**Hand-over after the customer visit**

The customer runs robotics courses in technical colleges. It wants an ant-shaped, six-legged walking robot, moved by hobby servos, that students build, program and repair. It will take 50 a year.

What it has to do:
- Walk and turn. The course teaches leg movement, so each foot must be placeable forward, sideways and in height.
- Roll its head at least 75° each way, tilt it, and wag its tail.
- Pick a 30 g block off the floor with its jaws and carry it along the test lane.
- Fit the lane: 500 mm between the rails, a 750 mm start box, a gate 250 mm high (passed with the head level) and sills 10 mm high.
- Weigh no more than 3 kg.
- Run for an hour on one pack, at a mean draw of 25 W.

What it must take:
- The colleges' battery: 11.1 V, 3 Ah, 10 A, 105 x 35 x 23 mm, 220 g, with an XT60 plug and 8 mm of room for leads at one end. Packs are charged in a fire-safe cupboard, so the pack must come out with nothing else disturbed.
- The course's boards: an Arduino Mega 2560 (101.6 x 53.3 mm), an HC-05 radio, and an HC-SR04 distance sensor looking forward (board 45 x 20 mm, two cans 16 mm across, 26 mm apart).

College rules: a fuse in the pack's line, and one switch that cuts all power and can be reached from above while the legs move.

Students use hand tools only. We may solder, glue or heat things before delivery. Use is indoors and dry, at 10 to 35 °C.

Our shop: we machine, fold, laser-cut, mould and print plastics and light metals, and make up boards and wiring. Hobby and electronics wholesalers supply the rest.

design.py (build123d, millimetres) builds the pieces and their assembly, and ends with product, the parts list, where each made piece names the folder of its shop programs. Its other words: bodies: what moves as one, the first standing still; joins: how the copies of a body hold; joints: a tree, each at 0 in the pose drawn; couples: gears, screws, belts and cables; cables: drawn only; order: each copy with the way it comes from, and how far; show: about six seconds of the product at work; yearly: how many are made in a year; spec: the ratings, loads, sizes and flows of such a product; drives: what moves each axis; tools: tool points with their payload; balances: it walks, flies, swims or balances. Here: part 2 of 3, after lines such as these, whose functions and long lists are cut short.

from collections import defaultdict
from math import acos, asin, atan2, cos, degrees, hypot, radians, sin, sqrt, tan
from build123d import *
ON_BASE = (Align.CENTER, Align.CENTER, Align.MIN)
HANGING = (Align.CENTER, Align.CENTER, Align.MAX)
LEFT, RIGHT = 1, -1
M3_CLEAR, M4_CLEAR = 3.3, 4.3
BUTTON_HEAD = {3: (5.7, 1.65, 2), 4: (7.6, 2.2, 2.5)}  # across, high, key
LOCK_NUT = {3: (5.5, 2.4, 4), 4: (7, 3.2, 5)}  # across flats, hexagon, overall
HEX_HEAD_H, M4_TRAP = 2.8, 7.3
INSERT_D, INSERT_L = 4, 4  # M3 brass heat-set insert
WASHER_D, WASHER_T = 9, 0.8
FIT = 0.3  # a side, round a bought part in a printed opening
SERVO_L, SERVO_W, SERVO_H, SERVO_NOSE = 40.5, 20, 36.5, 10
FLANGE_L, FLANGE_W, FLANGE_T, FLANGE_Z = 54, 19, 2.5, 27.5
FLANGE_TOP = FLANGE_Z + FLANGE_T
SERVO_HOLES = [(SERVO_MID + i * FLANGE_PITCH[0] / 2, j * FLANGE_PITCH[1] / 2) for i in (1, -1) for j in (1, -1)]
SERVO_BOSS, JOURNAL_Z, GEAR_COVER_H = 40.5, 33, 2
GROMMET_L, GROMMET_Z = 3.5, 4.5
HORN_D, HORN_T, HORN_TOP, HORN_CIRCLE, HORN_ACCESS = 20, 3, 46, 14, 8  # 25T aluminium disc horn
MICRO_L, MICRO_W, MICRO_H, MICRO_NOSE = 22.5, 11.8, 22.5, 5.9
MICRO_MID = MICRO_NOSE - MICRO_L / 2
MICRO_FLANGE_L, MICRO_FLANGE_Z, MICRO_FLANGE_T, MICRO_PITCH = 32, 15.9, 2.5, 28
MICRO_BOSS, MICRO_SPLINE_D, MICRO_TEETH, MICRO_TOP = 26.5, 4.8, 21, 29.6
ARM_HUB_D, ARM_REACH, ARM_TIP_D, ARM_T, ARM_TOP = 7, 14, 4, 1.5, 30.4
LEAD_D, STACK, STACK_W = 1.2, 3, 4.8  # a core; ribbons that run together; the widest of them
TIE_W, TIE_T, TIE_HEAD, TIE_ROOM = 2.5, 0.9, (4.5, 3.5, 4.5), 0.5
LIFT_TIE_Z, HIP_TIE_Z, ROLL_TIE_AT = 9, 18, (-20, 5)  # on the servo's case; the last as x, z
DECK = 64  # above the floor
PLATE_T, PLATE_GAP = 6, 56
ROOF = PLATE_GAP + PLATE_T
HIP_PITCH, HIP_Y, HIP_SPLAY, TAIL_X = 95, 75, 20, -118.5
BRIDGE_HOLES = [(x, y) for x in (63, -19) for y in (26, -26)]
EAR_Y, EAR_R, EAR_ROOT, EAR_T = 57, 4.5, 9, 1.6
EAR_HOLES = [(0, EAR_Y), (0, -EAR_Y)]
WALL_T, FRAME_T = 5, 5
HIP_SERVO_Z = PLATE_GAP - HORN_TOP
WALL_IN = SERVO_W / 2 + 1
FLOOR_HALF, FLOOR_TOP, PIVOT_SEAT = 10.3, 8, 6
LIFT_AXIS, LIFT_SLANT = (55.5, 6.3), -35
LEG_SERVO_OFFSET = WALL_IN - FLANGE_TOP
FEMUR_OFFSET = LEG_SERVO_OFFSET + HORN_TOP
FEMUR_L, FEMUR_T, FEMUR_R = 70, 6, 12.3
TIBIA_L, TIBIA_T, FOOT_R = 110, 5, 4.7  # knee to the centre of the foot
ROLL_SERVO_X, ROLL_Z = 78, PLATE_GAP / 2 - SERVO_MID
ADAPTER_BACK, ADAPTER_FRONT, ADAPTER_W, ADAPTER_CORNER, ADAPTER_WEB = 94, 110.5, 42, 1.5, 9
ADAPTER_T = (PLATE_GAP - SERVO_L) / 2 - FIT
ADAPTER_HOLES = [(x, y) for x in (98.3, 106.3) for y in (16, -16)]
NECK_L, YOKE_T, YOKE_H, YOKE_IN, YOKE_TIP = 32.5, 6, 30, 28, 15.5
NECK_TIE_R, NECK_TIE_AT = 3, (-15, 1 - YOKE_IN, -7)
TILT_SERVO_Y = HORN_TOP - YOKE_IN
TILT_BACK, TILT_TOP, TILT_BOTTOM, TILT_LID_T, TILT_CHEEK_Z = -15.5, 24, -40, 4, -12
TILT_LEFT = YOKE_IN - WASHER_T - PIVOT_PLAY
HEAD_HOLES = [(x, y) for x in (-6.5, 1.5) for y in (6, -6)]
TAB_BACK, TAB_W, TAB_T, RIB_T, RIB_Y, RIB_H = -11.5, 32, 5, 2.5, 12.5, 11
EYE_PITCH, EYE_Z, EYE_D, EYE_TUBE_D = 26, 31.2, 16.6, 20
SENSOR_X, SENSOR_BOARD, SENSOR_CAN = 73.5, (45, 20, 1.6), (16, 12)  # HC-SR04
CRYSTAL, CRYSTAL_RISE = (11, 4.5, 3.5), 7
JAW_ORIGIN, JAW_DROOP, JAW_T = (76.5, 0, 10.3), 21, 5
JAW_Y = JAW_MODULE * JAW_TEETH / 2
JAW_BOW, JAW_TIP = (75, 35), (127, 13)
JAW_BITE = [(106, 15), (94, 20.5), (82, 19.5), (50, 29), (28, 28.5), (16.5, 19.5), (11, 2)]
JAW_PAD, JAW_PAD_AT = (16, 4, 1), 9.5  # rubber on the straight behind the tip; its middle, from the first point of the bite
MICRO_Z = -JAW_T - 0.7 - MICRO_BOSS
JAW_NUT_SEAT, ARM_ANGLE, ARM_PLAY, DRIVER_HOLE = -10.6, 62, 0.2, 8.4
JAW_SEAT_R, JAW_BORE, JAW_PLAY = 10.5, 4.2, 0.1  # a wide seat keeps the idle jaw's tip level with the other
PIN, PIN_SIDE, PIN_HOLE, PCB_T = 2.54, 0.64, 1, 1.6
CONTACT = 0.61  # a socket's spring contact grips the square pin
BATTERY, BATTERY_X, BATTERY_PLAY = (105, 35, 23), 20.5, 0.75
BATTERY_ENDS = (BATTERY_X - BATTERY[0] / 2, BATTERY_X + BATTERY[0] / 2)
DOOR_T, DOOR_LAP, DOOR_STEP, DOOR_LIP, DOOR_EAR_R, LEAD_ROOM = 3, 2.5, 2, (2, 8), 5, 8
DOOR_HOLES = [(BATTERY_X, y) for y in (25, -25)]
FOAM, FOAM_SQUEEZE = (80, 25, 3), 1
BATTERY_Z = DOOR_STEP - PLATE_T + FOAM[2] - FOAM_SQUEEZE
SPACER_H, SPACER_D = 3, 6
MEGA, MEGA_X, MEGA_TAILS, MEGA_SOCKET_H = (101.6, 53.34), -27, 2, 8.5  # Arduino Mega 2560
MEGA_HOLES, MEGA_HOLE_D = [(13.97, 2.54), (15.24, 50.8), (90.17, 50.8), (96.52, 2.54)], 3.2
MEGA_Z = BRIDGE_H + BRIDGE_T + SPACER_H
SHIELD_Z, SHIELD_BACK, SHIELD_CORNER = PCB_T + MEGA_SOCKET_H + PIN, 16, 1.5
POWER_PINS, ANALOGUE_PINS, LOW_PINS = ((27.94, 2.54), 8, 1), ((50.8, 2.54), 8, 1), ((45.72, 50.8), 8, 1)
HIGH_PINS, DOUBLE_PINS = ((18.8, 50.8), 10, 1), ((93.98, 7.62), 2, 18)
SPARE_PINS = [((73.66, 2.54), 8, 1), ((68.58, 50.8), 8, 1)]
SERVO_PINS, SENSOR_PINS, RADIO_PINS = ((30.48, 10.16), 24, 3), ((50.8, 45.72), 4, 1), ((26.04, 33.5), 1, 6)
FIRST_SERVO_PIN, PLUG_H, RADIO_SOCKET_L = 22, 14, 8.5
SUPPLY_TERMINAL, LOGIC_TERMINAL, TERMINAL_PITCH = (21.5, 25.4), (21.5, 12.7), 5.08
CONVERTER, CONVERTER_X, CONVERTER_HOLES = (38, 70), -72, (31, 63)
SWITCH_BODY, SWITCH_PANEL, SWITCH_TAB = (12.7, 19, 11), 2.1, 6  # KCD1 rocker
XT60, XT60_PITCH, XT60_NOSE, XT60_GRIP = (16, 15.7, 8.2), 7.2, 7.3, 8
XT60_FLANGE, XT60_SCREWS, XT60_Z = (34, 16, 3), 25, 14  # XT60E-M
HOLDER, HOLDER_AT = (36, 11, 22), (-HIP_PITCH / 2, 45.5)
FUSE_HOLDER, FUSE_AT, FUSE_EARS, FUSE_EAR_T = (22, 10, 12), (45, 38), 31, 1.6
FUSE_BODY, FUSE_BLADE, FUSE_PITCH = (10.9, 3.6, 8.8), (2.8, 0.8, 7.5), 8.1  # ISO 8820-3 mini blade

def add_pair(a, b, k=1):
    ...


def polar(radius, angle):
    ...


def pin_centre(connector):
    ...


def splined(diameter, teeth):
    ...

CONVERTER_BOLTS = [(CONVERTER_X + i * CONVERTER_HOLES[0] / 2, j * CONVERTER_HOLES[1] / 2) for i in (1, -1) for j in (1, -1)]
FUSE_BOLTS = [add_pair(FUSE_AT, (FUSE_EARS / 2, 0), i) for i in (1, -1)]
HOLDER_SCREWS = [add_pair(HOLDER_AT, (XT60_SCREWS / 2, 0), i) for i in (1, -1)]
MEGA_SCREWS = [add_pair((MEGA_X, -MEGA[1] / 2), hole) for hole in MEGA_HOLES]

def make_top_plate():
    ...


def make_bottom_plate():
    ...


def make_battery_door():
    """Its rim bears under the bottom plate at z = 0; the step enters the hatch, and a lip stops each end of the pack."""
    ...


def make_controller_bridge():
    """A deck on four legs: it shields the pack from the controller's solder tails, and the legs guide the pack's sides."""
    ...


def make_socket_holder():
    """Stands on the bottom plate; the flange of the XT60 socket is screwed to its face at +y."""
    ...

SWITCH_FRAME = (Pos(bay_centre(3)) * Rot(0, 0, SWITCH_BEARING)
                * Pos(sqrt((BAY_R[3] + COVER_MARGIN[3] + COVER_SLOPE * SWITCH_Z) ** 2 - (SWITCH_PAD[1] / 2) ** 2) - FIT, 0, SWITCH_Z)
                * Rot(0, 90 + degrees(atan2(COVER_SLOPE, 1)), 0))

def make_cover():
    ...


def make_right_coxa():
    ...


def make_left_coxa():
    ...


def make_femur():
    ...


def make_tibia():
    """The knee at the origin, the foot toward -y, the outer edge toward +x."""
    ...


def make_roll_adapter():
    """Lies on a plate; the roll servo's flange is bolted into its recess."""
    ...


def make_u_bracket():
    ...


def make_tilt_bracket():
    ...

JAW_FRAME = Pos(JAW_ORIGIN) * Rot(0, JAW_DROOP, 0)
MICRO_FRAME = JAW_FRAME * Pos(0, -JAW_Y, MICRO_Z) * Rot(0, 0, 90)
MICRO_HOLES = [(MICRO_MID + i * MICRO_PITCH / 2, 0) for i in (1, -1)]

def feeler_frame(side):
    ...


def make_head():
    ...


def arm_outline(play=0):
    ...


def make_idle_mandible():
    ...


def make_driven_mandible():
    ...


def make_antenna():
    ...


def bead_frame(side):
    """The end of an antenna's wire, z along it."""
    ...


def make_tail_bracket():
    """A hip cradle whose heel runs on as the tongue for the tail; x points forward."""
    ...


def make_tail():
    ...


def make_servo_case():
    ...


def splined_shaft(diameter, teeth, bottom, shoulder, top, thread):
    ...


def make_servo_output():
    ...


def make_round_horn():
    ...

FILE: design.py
def make_micro_servo_case():
    with BuildPart() as case:
        with Locations((MICRO_MID, 0)):
            Box(MICRO_L, MICRO_W, MICRO_H, align=ON_BASE)
        with BuildSketch(Plane.XY.offset(MICRO_FLANGE_Z)):
            with Locations((MICRO_MID, 0)):
                Rectangle(MICRO_FLANGE_L, MICRO_W)
            with Locations(*MICRO_HOLES):
                Circle(1.15, mode=Mode.SUBTRACT)
        extrude(amount=MICRO_FLANGE_T)
        with BuildSketch(Plane.XY.offset(MICRO_H)):
            Circle(MICRO_NOSE - 0.1)
            with Locations((-MICRO_NOSE, 0)):
                Circle(2.8)
        extrude(amount=MICRO_BOSS - MICRO_H)
        with Locations((0, 0, MICRO_H - 2)):
            Cylinder(MICRO_SPLINE_D / 2 + 0.05, MICRO_H, align=ON_BASE, mode=Mode.SUBTRACT)
    return case.part


def make_micro_servo_output():
    return splined_shaft(MICRO_SPLINE_D, MICRO_TEETH, MICRO_H - 2, MICRO_BOSS + 0.1, MICRO_TOP, 2)


def make_arm_horn():
    with BuildPart() as horn:
        with BuildSketch(Plane.XY.offset(ARM_TOP)):
            add(arm_outline())
        extrude(amount=-ARM_T)
        with Locations((0, 0, ARM_TOP)):
            Cylinder(ARM_HUB_D / 2, ARM_TOP - MICRO_BOSS - FIT, align=HANGING)
            Hole(1.1)
        with BuildSketch(Plane.XY.offset(MICRO_TOP)):
            add(splined(MICRO_SPLINE_D, MICRO_TEETH))
        extrude(amount=-JAW_T, mode=Mode.SUBTRACT)
    return horn.part


# ---------------------------------------------------------------- electrics

def pin_holes(connector):
    """Sketch of a socket's square contacts."""
    with BuildSketch() as pins:
        with Locations(pin_centre(connector)):
            with GridLocations(PIN, PIN, *connector[1:]):
                Rectangle(CONTACT, CONTACT)
    return pins.sketch


STACKING_PINS = [POWER_PINS, ANALOGUE_PINS, LOW_PINS, HIGH_PINS, DOUBLE_PINS]


def make_shield():
    with BuildPart() as board:
        with BuildSketch():
            with Locations((SHIELD_BACK, 0)):
                RectangleRounded(MEGA[0] - SHIELD_BACK, MEGA[1], SHIELD_CORNER, align=(Align.MIN, Align.MIN))
            for connector in [*STACKING_PINS, SERVO_PINS, SENSOR_PINS, RADIO_PINS]:
                with Locations(pin_centre(connector)):
                    with GridLocations(PIN, PIN, *connector[1:]):
                        Circle(PIN_HOLE / 2, mode=Mode.SUBTRACT)
        extrude(amount=PCB_T)
    return board.part


def make_controller():
    with BuildPart() as mega:
        with BuildSketch():
            Rectangle(*MEGA, align=Align.MIN)
            with Locations(*MEGA_HOLES):
                Circle(MEGA_HOLE_D / 2, mode=Mode.SUBTRACT)
        extrude(amount=PCB_T)
        for first, along, across in STACKING_PINS + SPARE_PINS:
            with Locations(pin_centre((first, along, across))):
                Box((along - 1) * PIN + PIN_SIDE, (across - 1) * PIN + PIN_SIDE, MEGA_TAILS, align=HANGING)
        with BuildSketch(Plane.XY.offset(PCB_T)):
            for connector in STACKING_PINS + SPARE_PINS:
                with Locations(pin_centre(connector)):
                    Rectangle(connector[1] * PIN, connector[2] * PIN)
                add(pin_holes(connector), mode=Mode.SUBTRACT)
        extrude(amount=MEGA_SOCKET_H)
        # USB socket, barrel jack, processor, reset button, capacitors
        for x, y, size in [(1.7, 38.1, (16, 12, 10.8)), (4.5, 7.6, (14, 9, 10.8)), (57, 28, (14, 14, 1.2)), (76, 28, (6, 6, 3.5))]:
            with Locations((x, y, PCB_T)):
                Box(*size, align=ON_BASE)
        with Locations((18, 9, PCB_T), (25, 9, PCB_T)):
            Cylinder(3.1, 5.5, align=ON_BASE)
    return mega.part


def make_pin_header(along, across):
    """A 2.54 mm header: its tails go down through the board at z = 0."""
    with BuildPart() as header:
        Box(along * PIN, across * PIN, PIN, align=ON_BASE)
        with BuildSketch(Plane.XY.offset(-3)):
            with GridLocations(PIN, PIN, along, across):
                Rectangle(PIN_SIDE, PIN_SIDE)
        extrude(amount=3 + PIN + 6)
    return header.part


def make_plug(poles):
    with BuildPart() as plug:
        Box(PIN - 0.1, poles * PIN + 0.2, PLUG_H, align=ON_BASE)
        chamfer(plug.edges().filter_by(Axis.Z).group_by(Axis.X)[-1], 0.5)  # polarising corners
        with GridLocations(0, PIN, 1, poles):
            Box(CONTACT, CONTACT, 7, align=ON_BASE, mode=Mode.SUBTRACT)
    return plug.part


def make_radio_socket():
    """A six-way socket that lies on the board, its mouth toward -x."""
    with BuildPart() as socket:
        with Locations((-1.5, 0, 0)):
            Box(RADIO_SOCKET_L, RADIO_PINS[2] * PIN, PIN, align=(Align.MAX, Align.CENTER, Align.MIN))
        with Locations((0, 0, PIN / 2)):
            with GridLocations(0, PIN, 1, RADIO_PINS[2]):
                Box(PIN_SIDE, PIN_SIDE, 4.3, align=HANGING)
                with Locations((-1, 0, 0)):
                    Box(2 + PIN_SIDE, PIN_SIDE, PIN_SIDE)
                with Locations((-1.5 - RADIO_SOCKET_L, 0, 0)):
                    Box(13, CONTACT, CONTACT, mode=Mode.SUBTRACT)
    return socket.part


def make_radio():
    """HC-05 on its carrier board, pins along +x from the origin."""
    with BuildPart() as radio:
        Box(PIN, RADIO_PINS[2] * PIN, PIN, align=(Align.MAX, Align.CENTER, Align.CENTER))
        with GridLocations(0, PIN, 1, RADIO_PINS[2]):
            Box(6, PIN_SIDE, PIN_SIDE, align=(Align.MIN, Align.CENTER, Align.CENTER))
        with Locations((-0.5, 0, PIN / 2)):
            Box(37, 16, PCB_T, align=(Align.MAX, Align.CENTER, Align.MIN))
        with Locations((-23, 0, PIN / 2 + PCB_T)):
            Box(27, 13, 2, align=ON_BASE)
    return radio.part


def make_sensor():
    """HC-SR04: the back of its board at z = 0, the cans up. It is the kind with a straight header: a plug on a right-angle one would meet the jaws' gears."""
    with BuildPart() as sensor:
        Box(*SENSOR_BOARD, align=ON_BASE)
        with Locations((0, 0, SENSOR_BOARD[2])):
            with GridLocations(EYE_PITCH, 0, 2, 1):
                Cylinder(SENSOR_CAN[0] / 2, SENSOR_CAN[1], align=ON_BASE)
                with Locations((0, 0, SENSOR_CAN[1])):
                    Cylinder(SENSOR_CAN[0] / 2 - 1.2, 0.6, align=HANGING, mode=Mode.SUBTRACT)
        with Locations((0, CRYSTAL_RISE, SENSOR_BOARD[2])):
            Box(*CRYSTAL, align=ON_BASE)
        with Locations((0, 2 - SENSOR_BOARD[1] / 2, 0)):
            Box(4 * PIN, PIN, PIN, align=HANGING)
            with GridLocations(PIN, 0, 4, 1):
                Box(PIN_SIDE, PIN_SIDE, PIN + 6, align=HANGING)
    return sensor.part


def make_battery():
    with BuildPart() as battery:
        Box(*BATTERY, align=ON_BASE)
        fillet(battery.edges().filter_by(Axis.X), 2)
        # The three cells show through the sleeve
        with Locations(*[(0, side * BATTERY[1] / 2, k * BATTERY[2] / 3) for side in (LEFT, RIGHT) for k in (1, 2)]):
            Box(BATTERY[0], 1, 0.8, mode=Mode.SUBTRACT)
        # The protection board lies under the sleeve at the leads' end, and is wired to each cell; the JST-XH balance plug is folded behind it
        with Locations((-BATTERY[0] / 2, -BATTERY[1] / 4, BATTERY[2] / 2)):
            Box(4.1, 12.3, 7.5, align=(Align.MAX, Align.CENTER, Align.CENTER))
    return battery.part


def xt60_section(inset):
    """Sketch of the connector across its poles; two cut corners polarise it, and stand at its minus pole."""
    with BuildSketch() as section:
        Rectangle(XT60[1] - 2 * inset, XT60[2] - 2 * inset)
        chamfer(section.vertices().group_by(Axis.X)[0], 2 - inset / 2)
    return section.sketch


def make_battery_socket():
    """XT60E-M with pins, its mouth and its flange at x = 0."""
    with BuildPart() as socket:
        extrude(Plane.YZ * xt60_section(0), XT60[0], dir=(1, 0, 0))
        with BuildSketch(Plane.YZ):
            RectangleRounded(*XT60_FLANGE[:2], 4)
            with GridLocations(XT60_SCREWS, 0, 2, 1):
                Circle(M3_CLEAR / 2, mode=Mode.SUBTRACT)
        extrude(amount=XT60_FLANGE[2])
        with BuildSketch(Plane.YZ):
            add(xt60_section(1))
            with GridLocations(XT60_PITCH, 0, 2, 1):
                Circle(1.75, mode=Mode.SUBTRACT)
        extrude(amount=XT60_NOSE + FIT, dir=(1, 0, 0), mode=Mode.SUBTRACT)
    return socket.part


def make_battery_plug():
    with BuildPart() as plug:
        extrude(Plane.YZ * xt60_section(0.1), XT60_GRIP, dir=(-1, 0, 0))
        with BuildSketch(Plane.YZ):
            add(xt60_section(1.1))
            with GridLocations(XT60_PITCH, 0, 2, 1):
                Circle(1.73, mode=Mode.SUBTRACT)
        extrude(amount=XT60_NOSE, dir=(1, 0, 0))
    return plug.part


def make_fuse_holder():
    with BuildPart() as holder:
        Box(*FUSE_HOLDER, align=ON_BASE)
        fillet(holder.edges().filter_by(Axis.Z), 2)
        with BuildSketch():
            SlotCenterToCenter(FUSE_EARS, FUSE_HOLDER[1] - 2)
            with GridLocations(FUSE_EARS, 0, 2, 1):
                Circle(M3_CLEAR / 2, mode=Mode.SUBTRACT)
        extrude(amount=FUSE_EAR_T)
        with Locations((0, 0, FUSE_HOLDER[2])):
            with GridLocations(FUSE_PITCH, 0, 2, 1):
                Box(FUSE_BLADE[0] + FIT, FUSE_BLADE[1] - 0.04, FUSE_BLADE[2] + FIT, align=HANGING, mode=Mode.SUBTRACT)
    return holder.part


def make_fuse():
    with BuildPart() as fuse:
        Box(*FUSE_BODY, align=ON_BASE)
        with GridLocations(FUSE_PITCH, 0, 2, 1):
            Box(*FUSE_BLADE, align=HANGING)
    return fuse.part


def make_foam_pad():
    with BuildPart() as pad:
        Box(*FOAM, align=ON_BASE)
    return pad.part


def make_converter():
    with BuildPart() as converter:
        with BuildSketch():
            Rectangle(*CONVERTER)
            with GridLocations(*CONVERTER_HOLES, 2, 2):
                Circle(M3_CLEAR / 2, mode=Mode.SUBTRACT)
        extrude(amount=PCB_T)
        with Locations((0, 0, PCB_T)):
            # Two finned heat sinks, the terminals at each end, capacitors, choke and trimmer
            with Locations((-12.5, 12.5), (-12.5, -12.5)):
                Box(12, 23, 25, align=ON_BASE)
                with Locations((-2, 0)):
                    with GridLocations(0, 4, 1, 5):
                        Box(8, 2.4, 25, align=ON_BASE, mode=Mode.SUBTRACT)
            with GridLocations(0, CONVERTER[1] - 7.6, 1, 2):
                Box(10.2, 7.6, 10, align=ON_BASE)
            with Locations((6, 0)):
                with GridLocations(11, 40, 2, 2):
                    Cylinder(5, 16, align=ON_BASE)
                Cylinder(11, 12, align=ON_BASE)
                Cylinder(4.5, 12, align=ON_BASE, mode=Mode.SUBTRACT)
            with Locations((14, -12.5)):
                Box(9.5, 4.5, 10, align=ON_BASE)
    return converter.part


def make_switch():
    """The panel's outer face at z = 0, the body above it."""
    across, along, deep = SWITCH_BODY
    with BuildPart() as switch:
        Box(*SWITCH_BODY, align=ON_BASE)
        Box(15, 21, 2, align=HANGING)
        with BuildSketch(Plane.YZ):
            Polygon((-8, -2), (8, -2), (8, -5), align=None)
        extrude(amount=5, both=True)
        with BuildSketch(Plane.YZ):
            Polygon((along / 2, SWITCH_PANEL), (along / 2 + 0.6, SWITCH_PANEL), (along / 2, deep - 2), align=None)
            mirror(about=Plane.YZ)
        extrude(amount=2, both=True)
        with Locations((0, 3.5, deep), (0, -3.5, deep)):
            Box(4.8, 0.8, SWITCH_TAB, align=ON_BASE)
    return switch.part


# ---------------------------------------------------------------- fasteners

def make_button_screw(d, length):
    across, high, key = BUTTON_HEAD[d]
    with BuildPart() as screw:
        with BuildSketch(Plane.XZ):
            with BuildLine():
                rim, crown = (across / 2, 0.15 * high), (0.7 * key, high)
                Polyline(crown, (0, high), (0, -length), (0.4 * d, -length), (d / 2, 0.1 * d - length), (d / 2, 0), (across / 2, 0), rim)
                RadiusArc(rim, crown, -0.6 * across)
            make_face()
        revolve(axis=Axis.Z)
        with BuildSketch(Plane.XY.offset(high)):
            RegularPolygon(key / 2, 6, major_radius=False)
        extrude(amount=-0.6 * high, mode=Mode.SUBTRACT)
    return screw.part


def make_pan_screw(d, length, across, high, point):
    with BuildPart() as screw:
        with BuildSketch(Plane.XZ):
            Polygon((0, high), (0, -length), (0.2 * d, -length), (d / 2, point - length), (d / 2, 0), (across / 2, 0), (across / 2, high / 2), (0.3 * across, high), align=None)
        revolve(axis=Axis.Z)
        with Locations((0, 0, high)):
            Box(d, 0.5, high / 2, align=HANGING, mode=Mode.SUBTRACT)
            Box(0.5, d, high / 2, align=HANGING, mode=Mode.SUBTRACT)
    return screw.part


def make_hex_bolt(d, length):
    with BuildPart() as bolt:
        with BuildSketch():
            RegularPolygon(LOCK_NUT[d][0] / 2, 6, major_radius=False)
        extrude(amount=HEX_HEAD_H)
        Cylinder(d / 2, length, align=HANGING)
    return bolt.part


def make_lock_nut(d):
    flats, hexagon, overall = LOCK_NUT[d]
    with BuildPart() as nut:
        with BuildSketch():
            RegularPolygon(flats / 2, 6, major_radius=False)
        extrude(amount=hexagon)
        with Locations((0, 0, hexagon)):
            Cone(0.47 * flats, 0.4 * flats, overall - hexagon, align=ON_BASE)
        Hole(d / 2)
    return nut.part


def make_insert():
    with BuildPart() as insert:
        Cylinder(INSERT_D / 2, INSERT_L, align=HANGING)
        Hole(1.5)
    return insert.part


def make_ring(bore, outside, high):
    with BuildPart() as ring:
        Cylinder(outside / 2, high, align=ON_BASE)
        Hole(bore / 2)
    return ring.part


def make_case_tie(back, front, ribbons):
    """Drawn tight round a servo's case, which reaches from back to front along x, and over the ribbons on its flank at +y."""
    flank, top = SERVO_W / 2, SERVO_W / 2 + ribbons * LEAD_D
    with BuildSketch() as held:
        Polygon((back, -flank), (front, -flank), (front, flank), (STACK_W / 2, top), (-STACK_W / 2, top), (back, flank), align=None)
    with BuildPart() as tie:
        with BuildSketch():
            offset(held.sketch, TIE_T)
            add(held.sketch, mode=Mode.SUBTRACT)
        extrude(amount=TIE_W / 2, both=True)
        with Locations(Location((STACK_W / 2, top), degrees(atan2(flank - top, front - STACK_W / 2))) * Pos(TIE_HEAD[0], 0)):
            Box(*TIE_HEAD, align=(Align.CENTER, Align.MIN, Align.CENTER))
    return tie.part


def make_neck_tie():
    with BuildPart() as tie:
        Cylinder(NECK_TIE_R + TIE_T, TIE_W)
        with Locations((0, NECK_TIE_R)):
            Box(*TIE_HEAD, align=(Align.CENTER, Align.MIN, Align.CENTER))
        Hole(NECK_TIE_R)
    return tie.part


# ---------------------------------------------------------------- the robot as it stands

# Each leg: side, row from the front, swing toward the head, outward lean of the tibia, first servo pin
LEGS = {
    "right front": (RIGHT, 1, 11.5, 7.5, 40), "right middle": (RIGHT, 0, 0, 7.5, 31), "right rear": (RIGHT, -1, -22, 6, 22),
    "left front": (LEFT, 1, 21.5, 0, 43), "left middle": (LEFT, 0, 0, -2, 37), "left rear": (LEFT, -1, -22, -0.5, 28),
}
TAIL_SWING = 1
TAIL_PIN, JAW_PIN, ROLL_PIN, TILT_PIN = 26, 34, 35, 36
USED_PINS = sorted([stance[-1] + k for stance in LEGS.values() for k in range(3)] + [TAIL_PIN, JAW_PIN, ROLL_PIN, TILT_PIN])
# Each servo turns 180 degrees; the gait keeps neighbouring hips apart, and the limits of hip, tilt, jaws and tail are the controller's
HIP_RANGE, LIFT_RANGE, KNEE_RANGE = 50, (-110, 70), (-22, 158)  # the knee's is counted from an upright tibia
JAW_SHUT = 11.5  # the pads are 2 mm apart; a block stops them sooner, and the servo then presses
ROLL_RANGE, TILT_RANGE, JAW_RANGE, TAIL_RANGE = (-90, 90), (-28, 28), (-20, JAW_SHUT), (-45, 45)
# Hobby servos are sold by their stall torque; half of it stands as the lasting one
SERVO_RATING = {"rated": 0.46, "peak": 0.92, "speed": 330}
MICRO_RATING = {"rated": 0.09, "peak": 0.18, "speed": 600}
LEAD_CREST = 9
WIRE_D, HEAVY_WIRE_D = 2.4, 3  # silicone wire of 18 AWG for 10 A, and of 16 AWG for 15 A
SERVO_CORES = ("#5a3220", "#c0281e", "#e8801e")  # ground, 5 V, pulse
SENSOR_CORES = ("#202020", "#d8c020", "#2a8a3a", "#c0281e")  # ground, echo, trigger, 5 V

BODY = Pos(0, 0, DECK) * Rot(0, 0, -90)
NECK = BODY * Pos(ROLL_SERVO_X + HORN_TOP + NECK_L, 0, ROLL_Z)
CONTROLLER = BODY * Pos(MEGA_X, -MEGA[1] / 2, MEGA_Z)
SHIELD = CONTROLLER * Pos(0, 0, SHIELD_Z)
FLIP = Rot(180, 0, 0)
UP, DOWN = (0, 0, 1), (0, 0, -1)
AHEAD, ASTERN, TO_LEFT, TO_RIGHT = (1, 0, 0), (-1, 0, 0), (0, 1, 0), (0, -1, 0)

places, bodies = defaultdict(list), {"frame": []}
joints, drives, joins, cables = [], [], [], []


def copy(piece, place, body):
    """Stands one more copy of a piece in the assembly, and gives its name."""
    places[piece].append(place)
    name = f"{piece}-{len(places[piece])}"
    bodies.setdefault(body, []).append(name)
    return name


def point(frame, local=(0, 0, 0)):
    return [round(v, 3) for v in (frame * Pos(local)).position]


def way(frame, local):
    return [round(v, 5) for v in (frame * Pos(local)).position - frame.position]


def put(names, frame, *moves):
    """A step of assembly: the moves lead from the copies' place outward."""
    names = [names] if isinstance(names, str) else names
    if len(moves) > 1:
        return {"put": names, "path": [way(frame, move) for move in moves]}
    return {"put": names, "from": way(frame, Vector(moves[0]).normalized()), "travel": round(Vector(moves[0]).length, 1)}


def bolted(bolt, body, frame, spots, head_z, nut_z, nut_out=((0, 0, -25),), bolt_out=((0, 0, 25),)):
    """Steps for M3 bolts that point down the frame's z, with their lock nuts."""
    bolts = [copy(bolt, frame * Pos(x, y, head_z), body) for x, y in spots]
    nuts = [copy("Lock nut M3", frame * Pos(x, y, nut_z) * FLIP * Rot(0, 0, 30), body) for x, y in spots]
    return [put(bolts, frame, *bolt_out), put(nuts, frame, *nut_out)]


def inserted(body, frame, spots, head_z):
    """Steps for heat-set inserts that lie flush under the frame's z = 0, and for the screws that go into them."""
    inserts = [copy("Insert M3", frame * Pos(spot), body) for spot in spots]
    screws = [copy("Screw M3x10", frame * Pos(*spot, head_z), body) for spot in spots]
    return put(inserts, frame, (0, 0, 10)), put(screws, frame, (0, 0, 15))


def screwed(screw, frame, spots, head_z):
    """The step for tapping screws in the body, which point down the frame's z."""
    return put([copy(screw, frame * Pos(*spot, head_z), "frame") for spot in spots], frame, (0, 0, 20))


def servo(joint, frame, turn, case_body, horn_body, on, axis, limits):
    """A standard servo with its horn, and the joint that it drives. Gives the servo, the horn, and the steps for the horn's screws."""
    horn_frame = frame * Rot(0, 0, turn)
    unit = [copy("Servo case", frame, case_body), copy("Servo output", horn_frame, horn_body)]
    horn = copy("Round horn", horn_frame, horn_body)
    screws = [copy("Horn screw, thread lock", horn_frame * Pos(*polar(HORN_CIRCLE / 2, 90 * k), HORN_TOP + PLATE_T), horn_body) for k in range(4)]
    centre = copy("Shaft screw, thread lock", horn_frame * Pos(0, 0, HORN_TOP), horn_body)
    joints.append({"name": joint, "type": "hinge", "on": on, "moves": case_body if on == horn_body else horn_body,
                   "at": point(frame, (0, 0, SERVO_BOSS)), "axis": way(frame, axis), "range": list(limits)})
    drives.append({"joint": joint, "by": unit, **SERVO_RATING})
    return unit, horn, put(screws, frame, (0, 0, 15)), put(centre, frame, (0, 0, 15))


def flange_bolts(body, frame, behind=False, lead_end=None):
    """The servo's four bolts; its bracket lies on the flange, or behind it. The nuts lie on the horn's side, where a spanner has room."""
    nut_z = FLANGE_TOP + (0 if behind else WALL_T)
    head_z = nut_z - WALL_T - FLANGE_T
    round_grommet = [(0, 0, head_z - 2 * GROMMET_Z), (10, 0, 0), (0, 0, 40)]
    return [step for holes, bolt_out in ((SERVO_HOLES[:2], lead_end or round_grommet), (SERVO_HOLES[2:], [(0, 0, 45)]))
            for step in bolted("Screw M3x12", body, frame * FLIP, holes, -head_z, -nut_z, [(0, 0, -8)], bolt_out)]


def plugged(pin):
    """A servo plug on the shield's header, and the place where its lead comes out."""
    x, y = SERVO_PINS[0]
    place = SHIELD * Pos(x + (pin - FIRST_SERVO_PIN) * PIN, y + PIN, PCB_T + PIN)
    plugs.append(copy("Servo plug", place, "frame"))
    return place * Pos(0, 0, PLUG_H)


def course(stations):
    """stations: body, frame, point and, at the ends, in ties and in loops, a direction; between them the cable runs smoothly on."""
    spots = [Vector(point(frame, local)) for _, frame, local, *_ in stations]
    headings = [Vector(way(frame, heading[0])) if heading else (spots[k] - spots[k - 1]).normalized() + (spots[k + 1] - spots[k]).normalized()
                for k, (_, frame, _, *heading) in enumerate(stations)]
    return [(station[0], spot, heading.normalized()) for station, spot, heading in zip(stations, spots, headings)]


def core(d, finish, through):
    cables.append({"d": d, "finish": finish, "through": [[body, [round(v, 2) for v in spot], [round(v, 4) for v in heading]] for body, spot, heading in through]})


def cable(d, finish, *stations):
    core(d, finish, course(stations))


def lead(start, stations, inside, plug, colours=SERVO_CORES, start_pitch=LEAD_D):
    """A ribbon from its start, by the stations and the points inside the body, over and down into its plug, a core to each pole."""
    toward = Vector(point(BODY, inside[-1])) - plug.position
    toward = Vector(toward.X, toward.Y).normalized()
    crest = ("frame", Location(plug.position), toward * LEAD_CREST + Vector(0, 0, LEAD_CREST), -toward)
    stations = [start, *stations, *[("frame", BODY, spot) for spot in inside], crest, ("frame", plug, (0, 0, 0), DOWN)]
    through = course(stations)
    # The ribbon's width follows the bends back from the plug, and twists evenly up to each station that names the way its flat side faces
    headings, widths, free = [heading for *_, heading in through], [Vector(way(plug, (0, 1, 0)))], 0
    for k in reversed(range(len(stations) - 1)):
        before, after, (_, frame, _, *ways) = headings[k], headings[k + 1], stations[k]
        widths.insert(0, widths[0] - (before + after) * (widths[0].dot(before) / (1 + before.dot(after))))
        free += 1
        if ways[1:]:
            twist = (widths[0].get_signed_angle(before.cross(Vector(way(frame, ways[1]))), before) + 90) % 180 - 90
            widths[:free] = [widths[n].rotate(Axis((0, 0, 0), headings[k + n]), twist * (1 - n / free)) for n in range(free)]
            free = 0
    pitches = [start_pitch, *[LEAD_D] * (len(widths) - 2), PIN]
    for k, colour in enumerate(colours):
        lane = k - (len(colours) - 1) / 2
        core(LEAD_D, f"{colour} plastic", [(body, spot + width * lane * pitch, heading) for (body, spot, heading), width, pitch in zip(through, widths, pitches)])


def grommet(body, frame):
    return body, frame, (SERVO_NOSE + GROMMET_L, 0, GROMMET_Z), AHEAD, UP


def tied(piece, place, body, holder):
    """Stands a cable tie on the copy that it goes round."""
    ties.append(copy(piece, place, body))
    joins.append([ties[-1], holder, "tie"])
    return place


def under(body, tie, heading, ribbons=STACK):
    """The station in the middle of the ribbons that a tie holds on a servo's flank."""
    return body, tie, (0, (SERVO_W + ribbons * LEAD_D) / 2, 0), heading, TO_LEFT


def stacked(stations, layer):
    """The stations of one ribbon in the stack that runs through these."""
    return [(body, frame, Vector(spot) + Vector(heading).cross(Vector(face)).cross(Vector(heading)).normalized() * (layer - (STACK - 1) / 2) * LEAD_D, heading, face)
            for body, frame, spot, heading, face in stations]


plugs, ties, pivot_steps, hip_screws, groups = [], [], [], [], []


def cradled(joint, body, piece, frame, turn, open_side, axis, limits):
    """A bracket that swings between the plates with its upright servo. Gives the steps that build it: the horn goes on in plain view, square to the centred servo."""
    bracket = copy(piece, frame, body)
    bolt = copy("Pivot bolt", frame * Pos(0, 0, PIVOT_SEAT) * Rot(0, 0, 30), body)
    seat = frame * Pos(0, 0, HIP_SERVO_Z)
    unit, horn, screws, centre = servo(joint, seat, turn, body, "frame", "frame", axis, limits)
    washers = [copy("Washer M4", frame * Pos(0, 0, z), "frame") for z in (0, WASHER_T, -PLATE_T - WASHER_T)]
    nut = copy("Lock nut M4", frame * Pos(0, 0, -PLATE_T - WASHER_T) * FLIP, body)
    pivot_steps.extend([put(washers[0], frame, (0, 0, 70)), put(washers[1], frame, (0, 0, 70)), put("@" + body, frame, (0, 0, 90)),
                        put(washers[2], frame, (0, 0, -15)), put(nut, frame, (0, 0, -15))])
    hip_screws.append(screws)
    return [{"put": [bracket]}, put(bolt, frame, (0, 0, 65)), put(unit, frame, (0, open_side * 30, 0)), *flange_bolts(body, seat), put(horn, frame, (0, 0, 10)), centre], seat, unit[0]


def femur_rise(lean):
    """The femur rises so far that the foot stands on the floor."""
    return degrees(asin((FOOT_R + TIBIA_L * cos(radians(lean)) - DECK - LIFT_AXIS[1]) / FEMUR_L))


def tibia_offset(row):
    """A front leg's tibia is bolted behind the servo's flange, the others' in front of it."""
    return WALL_IN + (-FLANGE_T - TIBIA_T / 2 if row == 1 else TIBIA_T / 2)

def leg(name, side, row, swing, lean, pin):
    coxa, femur, tibia = (f"{name} {link}" for link in ("coxa", "femur", "tibia"))
    hip = BODY * Pos(row * HIP_PITCH, side * HIP_Y, 0) * Rot(0, 0, side * (90 - swing))
    rise = femur_rise(lean)
    knee = add_pair(LIFT_AXIS, polar(FEMUR_L, rise))
    forward = Location() if side == LEFT else FLIP
    front_leg = row == 1

    def upright(centre, offset, angle):
        return hip * Pos(centre[0], -side * offset, centre[1]) * Rot(90, 0, 0) * Rot(0, 0, angle)

    middle = swing - row * HIP_SPLAY
    steps, hip_servo, hip_case = cradled(f"{name} hip", coxa, "Left coxa" if side == LEFT else "Right coxa", hip, side * middle, side, (0, 0, -side), (-HIP_RANGE - middle, HIP_RANGE - middle))
    lift_servo = upright(LIFT_AXIS, LEG_SERVO_OFFSET, LIFT_SLANT) * forward
    knee_servo = upright(knee, LEG_SERVO_OFFSET, lean + 90) * forward
    lift, lift_horn, lift_screws, lift_centre = servo(f"{name} lift", lift_servo, side * (rise - LIFT_SLANT), coxa, femur, coxa, (0, 0, side), LIFT_RANGE)
    bend, knee_horn, knee_screws, knee_centre = servo(f"{name} knee", knee_servo, side * (rise - lean - 90), tibia, femur, femur, (0, 0, side), [end - lean for end in KNEE_RANGE])
    thigh = copy("Femur", upright(LIFT_AXIS, FEMUR_OFFSET + FEMUR_T / 2, rise), femur)
    blade = copy("Tibia", upright(knee, tibia_offset(row), lean), tibia)
    groups.extend([
        {"group": femur, "steps": [{"put": [thigh]}, put([lift_horn, knee_horn], lift_servo, (0, 0, -10)), lift_screws, knee_screws]},
        {"group": tibia, "steps": [{"put": [blade]}, put(bend, knee_servo, (0, side * 35, 0)), *flange_bolts(tibia, knee_servo, front_leg)]},
        {"group": coxa, "steps": [*steps, put(lift, lift_servo, (0, 0, -45)), *flange_bolts(coxa, lift_servo),
                                  put("@" + femur, lift_servo, (0, 0, 20)), lift_centre, put("@" + tibia, knee_servo, (0, 0, -55)), knee_centre]},
    ])

    def handed(body, frame, *vectors):
        return body, frame, *[(x, side * y, z) for x, y, z in vectors]

    def behind(*spots):
        return [handed(coxa, hip, spot) for spot in spots]

    # The knee's lead bows freely behind the leg to a tie beside the lift axis, with slack for both joints
    lift_tie = tied("Lift cable tie", lift_servo * Pos(0, 0, LIFT_TIE_Z) * FLIP * forward, coxa, lift[0])
    knee_bow = [handed(tibia, knee_servo, (31, 6, 1), (1, 1, -0.8)), handed(coxa, lift_servo, (0, -11.5, 2), (-0.2, 0.1, 1), TO_RIGHT), under(coxa, lift_tie, (0, 0, -side), 1)]
    # All three pass down through a tie beside the hip axis, hang in a loop for the hip's swing and enter the body
    hip_tie = tied("Hip cable tie", hip_servo * Pos(0, 0, HIP_TIE_Z) * forward, coxa, hip_case)
    hip_loop = [under(coxa, hip_tie, (0, 0, -side)), handed("frame", hip * Rot(0, 0, side * middle), (0, 36, -5), (0, 1, 0.9), UP)]
    for k, (start, stations) in enumerate([
        (grommet(coxa, hip_servo), behind((21, 3, 18), (19, 12, 29), (8, 12, 37))),
        (grommet(coxa, lift_servo), behind((82, 16, 3), (71, 17, 19), (38, 17, 34), (10, 14, 38))),
        (grommet(tibia, knee_servo), [*knee_bow, *behind((42, 1, 1), (25, 11, 12), (19, 18, 29), (8, 16, 37))]),
    ]):
        inside = {1: [(56, 55, 22), (54, 32, 43), (52, 27, 55)], 0: [(-26, 54, 20), (-27, 34, 42), (-18, 27, 55), (-2, 20, 58)],
                  -1: [(-101, 35, 24), (-88, 24, 38), (-55, 20, 46), (-20, 19, 55)]}[row]
        inside = [(x + (1.5 * k if row == 1 else 0), side * y, z + 1.5 * k) for x, y, z in inside]
        lead(start, [*stations, *stacked(hip_loop, k)], inside[:-1] if front_leg and side == RIGHT else inside, plugged(pin + k))


for leg_name, stance in LEGS.items():
    leg(leg_name, *stance)

# Tail
tail_frame = BODY * Pos(TAIL_X, 0, 0) * Rot(0, 0, TAIL_SWING)
tail_steps, tail_servo, _ = cradled("tail", "tail", "Tail bracket", tail_frame, 45 - TAIL_SWING, -1, UP, TAIL_RANGE)
groups.append({"group": "tail", "steps": tail_steps})
tail = copy("Tail", tail_frame * Rot(0, 0, 180), "tail")
joins.append([tail, "Tail bracket-1", "snap"])
lead(grommet("tail", tail_servo), [("frame", BODY, (-93, -1, 52), (-0.6, -0.5, 1))], [(-85, -11, 64), (-52, -10, 53), (-15, -12, 58)], plugged(TAIL_PIN))

# Neck
bottom_plate = copy("Bottom plate", BODY * Pos(0, 0, -PLATE_T), "frame")
top_plate = copy("Top plate", BODY * Pos(0, 0, PLATE_GAP), "frame")
roll_servo = BODY * Plane((ROLL_SERVO_X, 0, ROLL_Z), x_dir=UP, z_dir=(1, 0, 0)).location
tilt_servo = NECK * Plane((0, TILT_SERVO_Y, 0), x_dir=UP, z_dir=(0, -1, 0)).location
roll, roll_horn, roll_screws, roll_centre = servo("head roll", roll_servo, 0, "frame", "neck", "frame", UP, ROLL_RANGE)
tilt, tilt_horn, tilt_screws, tilt_centre = servo("head tilt", tilt_servo, 0, "head", "neck", "neck", UP, TILT_RANGE)
ceiling = BODY * Pos(0, 0, PLATE_GAP) * FLIP
adapters = [copy("Roll adapter", frame, "frame") for frame in (BODY, ceiling)]
groups.append({"group": "roll servo", "steps": [{"put": roll}, put(adapters[0], BODY, (0, 0, -15)), put(adapters[1], BODY, (0, 0, 15)),
                                                *bolted("Screw M3x16", "frame", roll_servo, SERVO_HOLES, FLANGE_TOP, FLANGE_Z - ADAPTER_WEB, [(0, 0, -6)])]})
lower_adapter_bolts = bolted("Screw M3x20", "frame", BODY * FLIP, ADAPTER_HOLES, PLATE_T, -ADAPTER_T, [(0, 0, -10)])
upper_adapter_bolts = bolted("Screw M3x20", "frame", BODY, ADAPTER_HOLES, ROOF, PLATE_GAP - ADAPTER_T, [(0, 0, -10)])
yoke, tilt_bracket, head = copy("U bracket", NECK, "neck"), copy("Tilt bracket", NECK, "head"), copy("Head", NECK, "head")
groups.append({"group": "neck", "steps": [{"put": [yoke]}, put(roll_horn, NECK, (-10, 0, 0)), roll_screws]})
pivot = NECK * Rot(-90, 0, 0)
tilt_nut = copy("Lock nut M4", pivot * Pos(0, 0, TILT_LEFT - WALL_T / 2) * FLIP, "head")
tilt_washers = [copy("Washer M4", pivot * Pos(0, 0, z), body) for z, body in ((TILT_LEFT, "head"), (YOKE_IN + YOKE_T, "neck"))]
tilt_pivot = copy("Pivot screw", pivot * Pos(0, 0, YOKE_IN + YOKE_T + WASHER_T), "head")
head_inserts, head_screws = inserted("head", NECK * Pos(0, 0, TILT_TOP), HEAD_HOLES, TAB_T)
groups.append({"group": "tilt servo", "steps": [{"put": [tilt_bracket]}, head_inserts, put(tilt_nut, NECK, (0, -15, 0)), put(tilt, NECK, (30, 0, 0)),
                                                *flange_bolts("head", tilt_servo, lead_end=[(0, 0, 13), (0, 35, 0)]), put(tilt_horn, tilt_servo, (0, 0, 10))]})
lead(grommet("frame", roll_servo), [], [(79, -2, 61)], plugged(ROLL_PIN))

# Head
jaws, micro_servo = NECK * JAW_FRAME, NECK * MICRO_FRAME
driven, idle = jaws * Pos(0, -JAW_Y, 0), jaws * Pos(0, JAW_Y, 0)
arm = driven * Pos(0, 0, MICRO_Z) * Rot(0, 0, -ARM_ANGLE)
micro = [copy("Micro servo case", micro_servo, "head"), copy("Micro servo output", arm, "right jaw")]
right_jaw, arm_horn = copy("Driven mandible", driven, "right jaw"), copy("Arm horn", arm, "right jaw")
left_jaw, jaw_screw = copy("Idle mandible", idle, "left jaw"), copy("Jaw screw", driven, "right jaw")
jaw_pivot = copy("Pivot screw", idle * Pos(0, 0, JAW_PLAY), "head")
jaw_nut = copy("Lock nut M4", idle * Pos(0, 0, JAW_NUT_SEAT) * FLIP * Rot(0, 0, 30), "head")
micro_screws = [copy("Micro servo screw", micro_servo * Pos(x, y, MICRO_FLANGE_Z) * FLIP, "head") for x, y in MICRO_HOLES]
sensor_frame = NECK * Plane((SENSOR_X, 0, EYE_Z), x_dir=(0, 1, 0), z_dir=(1, 0, 0)).location
sensor = copy("Ultrasonic sensor", sensor_frame, "head")
eye_plug_frame = sensor_frame * Pos(0, 2 - SENSOR_BOARD[1] / 2, -PIN) * FLIP * Rot(0, 0, 90)
eye_plug = copy("Sensor plug", eye_plug_frame, "head")
antennae = {side: copy("Antenna", NECK * feeler_frame(side), "head") for side in (LEFT, RIGHT)}
beads = {side: copy("Antenna bead", NECK * bead_frame(side), "head") for side in (LEFT, RIGHT)}
bite_slant = degrees(atan2(JAW_TIP[1] - JAW_BITE[0][1], JAW_TIP[0] - JAW_BITE[0][0]))
pad_x, pad_y = add_pair(JAW_BITE[0], polar(JAW_PAD_AT, bite_slant))
pad_frames = {side: jaw * Pos(pad_x, side * pad_y, -JAW_T / 2) * Rot(0, 0, side * bite_slant) * Rot(side * 90, 0, 0) for side, jaw in ((LEFT, idle), (RIGHT, driven))}
jaw_pads = {side: copy("Jaw pad", pad_frames[side], body) for side, body in ((LEFT, "left jaw"), (RIGHT, "right jaw"))}
joins += [[sensor, head, "snap"], [eye_plug, sensor, "press"], *[[antenna, head, "glue"] for antenna in antennae.values()],
          *[[beads[side], antennae[side], "glue"] for side in (LEFT, RIGHT)], [jaw_pads[LEFT], left_jaw, "glue"], [jaw_pads[RIGHT], right_jaw, "glue"]]
joints += [{"name": "mandibles", "type": "hinge", "on": "head", "moves": "right jaw", "at": point(driven), "axis": way(jaws, UP), "range": list(JAW_RANGE)},
           {"name": "idle mandible", "type": "hinge", "on": "head", "moves": "left jaw", "at": point(idle), "axis": way(jaws, UP), "range": [-JAW_RANGE[1], -JAW_RANGE[0]]}]
drives.append({"joint": "mandibles", "by": micro, **MICRO_RATING})
groups += [
    {"group": "right jaw", "steps": [{"put": [right_jaw]}, put(jaw_pads[RIGHT], pad_frames[RIGHT], (0, 0, 15)), put(arm_horn, jaws, (0, 0, -10))]},
    {"group": "left jaw", "steps": [{"put": [left_jaw]}, put(jaw_pads[LEFT], pad_frames[LEFT], (0, 0, 15))]},
    {"group": "head", "steps": [
        {"put": [head]}, put("@left jaw", jaws, (0, 9, 0), (8, 0, 0), (0, 45, 0)), put(jaw_pivot, jaws, (0, 0, 55)), put(jaw_nut, jaws, (0, 0, -30)),
        put("@right jaw", jaws, (0, -9, 0), (8, 0, 0), (0, -45, 0)), put(micro, jaws, (0, 0, -40)), put(micro_screws, jaws, (0, 0, -30)), put(jaw_screw, jaws, (0, 0, 50)),
        put(sensor, NECK, (-13, 0, 0), (-24, 0, -9), (0, 0, -55)), put(eye_plug, NECK, (-18, 0, 0), (0, 0, -50)),
        *[put(antenna, NECK * feeler_frame(side), (0, 0, 15)) for side, antenna in antennae.items()],
        *[put(bead, NECK * bead_frame(side), (0, 0, 15)) for side, bead in beads.items()]]},
]

# Battery, converter and boards
UNDERSIDE = BODY * Pos(0, 0, -PLATE_T) * FLIP


def from_below(spots):
    return [(x, -y) for x, y in spots]


battery = copy("Battery", BODY * Pos(BATTERY_X, 0, BATTERY_Z), "frame")
door, foam = copy("Battery door", BODY * Pos(0, 0, -PLATE_T), "frame"), copy("Foam pad", BODY * Pos(BATTERY_X, 0, DOOR_STEP - PLATE_T), "frame")
door_inserts, door_screws = inserted("frame", UNDERSIDE, from_below(DOOR_HOLES), DOOR_T)
holder = copy("Socket holder", BODY * Pos(HOLDER_AT), "frame")
xt60_frame = BODY * Pos(HOLDER_AT) * Pos(0, HOLDER[1] / 2 + XT60_FLANGE[2], XT60_Z) * Rot(0, 0, -90)
battery_socket, battery_plug = copy("Battery socket", xt60_frame, "frame"), copy("Battery plug", xt60_frame, "frame")
groups += [{"group": "door", "steps": [{"put": [door]}, put(foam, BODY, (0, 0, 15))]},
           {"group": "socket", "steps": [{"put": [holder]}, put(battery_socket, xt60_frame, (-20, 0, 0)),
                                         screwed("Tapping screw", xt60_frame * Rot(0, -90, 0), [(0, side * XT60_SCREWS / 2) for side in (LEFT, RIGHT)], 0)]}]
fuse_frame = BODY * Pos(FUSE_AT)
fuse_holder, fuse = copy("Fuse holder", fuse_frame, "frame"), copy("Fuse", fuse_frame * Pos(0, 0, FUSE_HOLDER[2]), "frame")
fuse_bolts = bolted("Screw M3x12", "frame", BODY, FUSE_BOLTS, FUSE_EAR_T, -PLATE_T)
switch_frame = BODY * Pos(0, 0, ROOF) * SWITCH_FRAME
switch = copy("Power switch", switch_frame, "frame")
spacers = [copy("Spacer", BODY * Pos(x, y, 0), "frame") for x, y in CONVERTER_BOLTS]
converter_frame = BODY * Pos(CONVERTER_X, 0, SPACER_H)
converter = copy("Converter", converter_frame, "frame")
converter_bolts = bolted("Screw M3x16", "frame", BODY, CONVERTER_BOLTS, SPACER_H + PCB_T, -PLATE_T)
bridge = copy("Controller bridge", BODY, "frame")
bridge_screws, holder_screws = (screwed("Tapping screw", UNDERSIDE, from_below(spots), 0) for spots in (BRIDGE_HOLES, HOLDER_SCREWS))
mega_spacers = [copy("Spacer", BODY * Pos(x, y, MEGA_Z - SPACER_H), "frame") for x, y in MEGA_SCREWS]
mega_screws = screwed("Controller screw", BODY, MEGA_SCREWS, MEGA_Z + PCB_T)
controller, shield = copy("Controller", CONTROLLER, "frame"), copy("Shield", SHIELD, "frame")
strips = [copy(f"Pin strip {along * across} way", SHIELD * Pos(*pin_centre((first, along, across)), 0) * FLIP, "frame") for first, along, across in STACKING_PINS]
servo_header, sensor_header, radio_socket = (copy(piece, SHIELD * Pos(*pin_centre(pins), PCB_T), "frame")
                                             for piece, pins in (("Servo header", SERVO_PINS), ("Sensor header", SENSOR_PINS), ("Radio socket", RADIO_PINS)))
radio = copy("Radio module", SHIELD * Pos(*pin_centre(RADIO_PINS), PCB_T) * Pos(-1.5 - RADIO_SOCKET_L, 0, PIN / 2), "frame")
sensor_plug_frame = SHIELD * Pos(*pin_centre(SENSOR_PINS), PCB_T + PIN) * Rot(0, 0, 90)
sensor_plug = copy("Sensor plug", sensor_plug_frame, "frame")
groups.append({"group": "shield", "steps": [{"put": [shield]}, put(strips, BODY, (0, 0, -10)), put([servo_header, sensor_header, radio_socket], BODY, (0, 0, 10)), put(radio, BODY, (-15, 0, 0))]})
cover = copy("Cover", BODY * Pos(0, 0, ROOF), "frame")
cover_inserts, cover_screws = inserted("frame", BODY * Pos(0, 0, ROOF), EAR_HOLES, EAR_T)
groups += [{"group": "top plate", "steps": [{"put": [top_plate]}, cover_inserts]},
           {"group": "cover", "steps": [{"put": [cover]}, put(switch, switch_frame, (0, 0, -25))]}]

# Supply rails
# 11.1 V, 3S pack of 3 Ah with its own protection board, up to 7.5 A: XT60 plug, 10 A fuse, rocker switch (the only stop), converter input, and on from there to the shield's terminal J2.
# Servo 5 V, converter, 15 A: shield terminal J1, then eight 3 A resettable fuses, each for three servo plugs (a leg, the head, the tail).
#   A large servo takes 0.6 A moving, so all 22 at once take 13 A. Stalled they take 1.4 A or more: the controller starts them one after another, and the converter limits at 15 A.
# Logic 5 V, the Mega's own regulator, 0.14 A, fed from J2 through a 0.5 A resettable fuse and a diode: Mega, radio and sensor. It shares only ground with the servos; J2 also feeds the divider at A4.
# Each servo holds its own driver and potentiometer. Its lead brings 5 V, ground and the pulse from the Mega: the pins stand in LEGS and TAIL_PIN to TILT_PIN.
# Leads longer than the servos' own 300 mm have a plug-in extension, drawn as one length with them
# The sensor's four-core lead has trigger on D7 and echo on D6; the radio is on D12 and D9, the low-battery lamp on D10.
# The head's leads bow inside it for the tilt, and pass under the tilt horn to a tie in the U bracket, clear of the gap that closes behind the tilt bracket.
# Between the bracket's window and a tie on the roll servo they lie in a loop long enough for the roll both ways
tied("Neck cable tie", NECK * Plane(NECK_TIE_AT, x_dir=UP, z_dir=ASTERN).location * Rot(0, 0, -45), "neck", yoke)
roll_tie = tied("Roll cable tie", roll_servo * Plane((ROLL_TIE_AT[0], 0, ROLL_TIE_AT[1]), x_dir=UP, z_dir=ASTERN).location, "frame", roll[0])
neck_way = [("neck", NECK, (3, -25, -14), (-1, 0.3, -0.2), TO_LEFT), ("neck", NECK, (NECK_TIE_AT[0], STACK * LEAD_D / 2 - YOKE_IN, NECK_TIE_AT[2]), ASTERN, TO_LEFT),
            ("neck", NECK, (-26, -18, -8), (-0.6, 1, 0.7), TO_LEFT), ("frame", NECK, (-93, -39, -21), (0.5, 0.7, -1), TO_LEFT),
            ("frame", NECK, (-80, -31, -33), (0.5, 1, -0.1), UP), under("frame", roll_tie, DOWN)]
for layer, (start, bow, plug, *cores) in enumerate([
    (("head", eye_plug_frame, (0, 0, PLUG_H), UP, AHEAD), [((43, 8, 26), (-0.9, 0.5, 0.1))], sensor_plug_frame * Pos(0, 0, PLUG_H), SENSOR_CORES, PIN),
    (("head", micro_servo, (MICRO_NOSE, 0, GROMMET_Z), AHEAD, UP), [((54, 12, -15), (-0.5, 0.7, 1.2))], plugged(JAW_PIN)),
    (grommet("head", tilt_servo), [((25, 17, 15), (0.8, 0.4, -0.3)), ((32, 16, 12), (0.8, -0.7, -0.1))], plugged(TILT_PIN)),
]):
    lead(start, [*[("head", NECK, *station) for station in bow], *stacked(neck_way, layer)], [(82, -12 - layer * LEAD_D, 48), (70, -10, 62 + 1.5 * layer)], plug, *cores)
RED, BLACK = "red rubber", "black rubber"
TERMINAL_Z, TERMINAL_FACE = PCB_T + 4, 4


def wire(d, colour, *stations):
    cable(d, colour, *[("frame", *station) for station in stations])


def pole(x, sign):
    return xt60_frame, (x, sign * XT60_PITCH / 2, 0), AHEAD


def converter_terminal(side, sign, heading, above=0):
    """The input is on the right, the output on the left."""
    return converter_frame, (sign * TERMINAL_PITCH / 2, side * CONVERTER[1] / 2, TERMINAL_Z + above), heading


def shield_terminal(terminal, sign):
    return SHIELD, (terminal[0] - TERMINAL_FACE, terminal[1] + sign * TERMINAL_PITCH / 2, TERMINAL_Z), AHEAD


def fuse_lead(side, heading):
    return fuse_frame, (-FUSE_HOLDER[0] / 2, side * 2, 8), heading


def switch_tab(side, heading):
    return switch_frame, (0, side * 3.5, SWITCH_BODY[2] + SWITCH_TAB), heading


for sign, colour in ((1, RED), (-1, BLACK)):
    x, shift = HOLDER_AT[0] + sign * XT60_PITCH / 2, sign * TERMINAL_PITCH / 2
    wire(HEAVY_WIRE_D, colour, (BODY, (BATTERY_ENDS[0], 5 + shift, 15), ASTERN), (BODY, (x, 21, 23), (0, 1, 0.6)), (BODY, (x, 45, 32), TO_LEFT), (BODY, (x, 63, 33), TO_LEFT),
         (BODY, (x, 72, 23.5), DOWN), pole(-XT60_GRIP, sign))
    wire(HEAVY_WIRE_D, colour, converter_terminal(LEFT, sign, TO_LEFT), (converter_frame, (shift, 44.5, 15), UP), (converter_frame, (shift, 35, 25), TO_RIGHT),
         (BODY, (-64 + shift, 12, 35)), (BODY, (-46, shift - 1, 43)), shield_terminal(SUPPLY_TERMINAL, sign))
    wire(WIRE_D, colour, converter_terminal(RIGHT, sign, TO_RIGHT, WIRE_D), (converter_frame, (shift, -42.5, 15.5), UP), (converter_frame, (shift + 1, -35, 23.5), TO_LEFT),
         (BODY, (-54, -18 + shift, 37)), (BODY, (-32, -14 + shift, 44)), shield_terminal(LOGIC_TERMINAL, sign))
wire(WIRE_D, RED, pole(XT60[0], 1), (BODY, (-36, 30, 13), AHEAD), (BODY, (-18, 33, 9), AHEAD), (BODY, (14, 34, 8), AHEAD), fuse_lead(RIGHT, AHEAD))
wire(WIRE_D, BLACK, pole(XT60[0], -1), (BODY, (-49, 12, 5), TO_RIGHT), (BODY, (-49.5, -35, 5), TO_RIGHT), (BODY, (-62, -49, 5), ASTERN), converter_terminal(RIGHT, -1, TO_LEFT))
# The switch's wires end in push-on terminals; a loop of each lies under the rear hump, long enough to lay the cover aside
wire(WIRE_D, RED, fuse_lead(LEFT, ASTERN), (BODY, (8, 38, 10), ASTERN), (BODY, (-22, 35, 20)), (BODY, (-42, 29, 38)), (BODY, (-45, 26, 56)), (BODY, (-34, 15, 67)), (BODY, (-22, 0, 68)),
     (BODY, (-27, -16, 68)), (BODY, (-42, -15, 66)), (BODY, (-47, 1, 61)), (BODY, (-56, 16, 58)), switch_tab(LEFT, DOWN))
wire(WIRE_D, RED, switch_tab(RIGHT, UP), (BODY, (-58, 8, 60)), (BODY, (-52, -6, 67)), (BODY, (-60, -20, 73)), (BODY, (-76, -19, 73)), (BODY, (-85, -7, 69)), (BODY, (-80, 5, 62)), (BODY, (-67, 3, 59)),
     (BODY, (-61, -11, 59)), (BODY, (-58, -26, 52)), (BODY, (-60, -44, 26)), (BODY, (-65, -47, 12)), converter_terminal(RIGHT, 1, TO_LEFT))

joins += [[foam, door, "glue"], [battery_plug, battery_socket, "press"], [fuse, fuse_holder, "press"], [switch, cover, "snap"],
          *[[insert, piece, "press"] for step, piece in ((head_inserts, tilt_bracket), (door_inserts, bottom_plate), (cover_inserts, top_plate)) for insert in step["put"]],
          *[[part, shield, "solder"] for part in (*strips, servo_header, sensor_header, radio_socket)], *[[strip, controller, "press"] for strip in strips],
          *[[plug, servo_header, "press"] for plug in plugs], [sensor_plug, sensor_header, "press"], [radio, radio_socket, "press"]]

order = [
    *groups, {"put": [bottom_plate]}, door_inserts, put(spacers, BODY, (0, 0, 20)), put(converter, BODY, (0, 0, 30)), *converter_bolts,
    put("@roll servo", BODY, (0, 0, 30)), *lower_adapter_bolts, put("@socket", BODY, (0, 0, 30)), holder_screws, put(fuse_holder, BODY, (0, 0, 30)), *fuse_bolts,
    put(bridge, BODY, (0, 0, 60)), bridge_screws, put(mega_spacers, BODY, (0, 0, 20)), put(controller, BODY, (0, 0, 40)), mega_screws, put("@shield", BODY, (0, 0, 40)),
    *pivot_steps, put("@top plate", BODY, (0, 0, 40)), *hip_screws, *upper_adapter_bolts,
    put("@neck", NECK, (30, 0, 0)), roll_centre, put("@tilt servo", NECK, (45, 0, 0)), tilt_screws, tilt_centre,
    put(tilt_washers[0], NECK, (25, 0, 0)), put(tilt_washers[1], pivot, (0, 0, 10)), put(tilt_pivot, pivot, (0, 0, 20)),
    put("@head", NECK, (0, 0, 75)), head_screws, put(tail, tail_frame, (-35, 0, 0)),
    *[put(plug, BODY, (0, 0, 25)) for plug in (*plugs, sensor_plug)], *[{"put": [tie], "in_place": "tied"} for tie in ties],
    put("@cover", BODY, (0, 0, 30)), cover_screws, put(fuse, BODY, (0, 0, 9), (0, 60, 0)),
    put(battery, BODY, (0, 0, -35)), put("@door", BODY, (0, 0, -15)), door_screws, put(battery_plug, xt60_frame, (-20, 0, 0)),
]

WALK_REACH = {1: 42, 0: 28, -1: 42}  # from the lift axis out to the foot, by row
WALK_SWING, STRIDE, STEP_H, STEP_OUT = 22, 44, 18, 10


def footing(name, ahead=0, raised=False):
    """The three joints' values that put a foot on its straight track, so far ahead of the middle of its stroke, or in the air."""
    side, row, swing, lean, _ = LEGS[name]
    offset = tibia_offset(row)
    foot = Vector(LIFT_AXIS[0] + WALK_REACH[row] + STEP_OUT * raised, offset).rotate(Axis.Z, row * WALK_SWING) + Vector(0, ahead)
    radius = sqrt(foot.length ** 2 - offset ** 2)
    out, down = radius - LIFT_AXIS[0], DECK + LIFT_AXIS[1] - FOOT_R - STEP_H * raised
    span = hypot(out, down)
    rise = degrees(acos((FEMUR_L ** 2 + span ** 2 - TIBIA_L ** 2) / (2 * FEMUR_L * span)) - atan2(down, out))
    lift = rise - femur_rise(lean)
    knee = degrees(asin((out - polar(FEMUR_L, rise)[0]) / TIBIA_L)) - lean - lift
    hip = degrees(atan2(foot.Y, foot.X) - atan2(offset, radius)) - swing
    return {f"{name} {joint}": round(value, 1) for joint, value in (("hip", hip), ("lift", lift), ("knee", knee))}


def stride(phase, lifted=None):
    """One beat of the tripod gait: the two tripods move opposite ways, and one may be in the air."""
    move = {}
    for name, (side, row, *_) in LEGS.items():
        tripod = side * (1 if row else -1)
        move |= footing(name, tripod * phase * STRIDE / 2, tripod == lifted)
    return move


def step_in(*names):
    """These feet are lifted and set down on their tracks, while the other four stand."""
    return [{"move": {joint: value for name in names for joint, value in footing(name, raised=raised).items()}, "seconds": 0.25} for raised in (True, False)]


show = [
    *step_in("right middle", "left middle"), *step_in("right front", "left rear"), *step_in("left front", "right rear"),
    *[{"move": {**stride(phase, lifted), "tail": 24 * phase}, "seconds": 0.35} for phase, lifted in [(0, 1), (1, None), (0, -1), (-1, None)] * 2],
    {"move": {**stride(0, 1), "tail": 0}, "seconds": 0.35},
    {"move": {**stride(0), "head tilt": 20, "mandibles": JAW_RANGE[0]}, "seconds": 0.5},
    {"move": {"head tilt": -12, "mandibles": JAW_SHUT}, "seconds": 0.5},
    {"move": {"head tilt": 10, "head roll": 35}, "seconds": 0.4},
    {"move": {"head roll": -35}, "seconds": 0.6},
    {"move": {"head roll": 0, "head tilt": 0, "mandibles": 0}, "seconds": 0.4},
]


def copies(piece, shape):
    return [place * shape for place in places[piece]]


if __name__ == "__main__":
    assembly = Compound(children=[
        *copies("Bottom plate", make_bottom_plate()),  # Bottom plate
        *copies("Top plate", make_top_plate()),  # Top plate
        *copies("Cover", make_cover()),  # Cover
        *copies("Battery door", make_battery_door()),  # Battery door
        *copies("Controller bridge", make_controller_bridge()),  # Controller bridge
        *copies("Socket holder", make_socket_holder()),  # Socket holder
        *copies("Right coxa", make_right_coxa()),  # Right coxa
        *copies("Left coxa", make_left_coxa()),  # Left coxa
        *copies("Femur", make_femur()),  # Femur
        *copies("Tibia", make_tibia()),  # Tibia
        *copies("Roll adapter", make_roll_adapter()),  # Roll adapter
        *copies("U bracket", make_u_bracket()),  # U bracket
        *copies("Tilt bracket", make_tilt_bracket()),  # Tilt bracket
        *copies("Head", make_head()),  # Head
        *copies("Driven mandible", make_driven_mandible()),  # Driven mandible
        *copies("Idle mandible", make_idle_mandible()),  # Idle mandible
        *copies("Antenna", make_antenna()),  # Antenna
        *copies("Tail bracket", make_tail_bracket()),  # Tail bracket
        *copies("Tail", make_tail()),  # Tail
        *copies("Shield", make_shield()),  # Shield
        *copies("Servo case", make_servo_case()),  # Servo case
        *copies("Servo output", make_servo_output()),  # Servo output
        *copies("Round horn", make_round_horn()),  # Round horn
        *copies("Micro servo case", make_micro_servo_case()),  # Micro servo case
        *copies("Micro servo output", make_micro_servo_output()),  # Micro servo output
        *copies("Arm horn", make_arm_horn()),  # Arm horn
        *copies("Battery", make_battery()),  # Battery
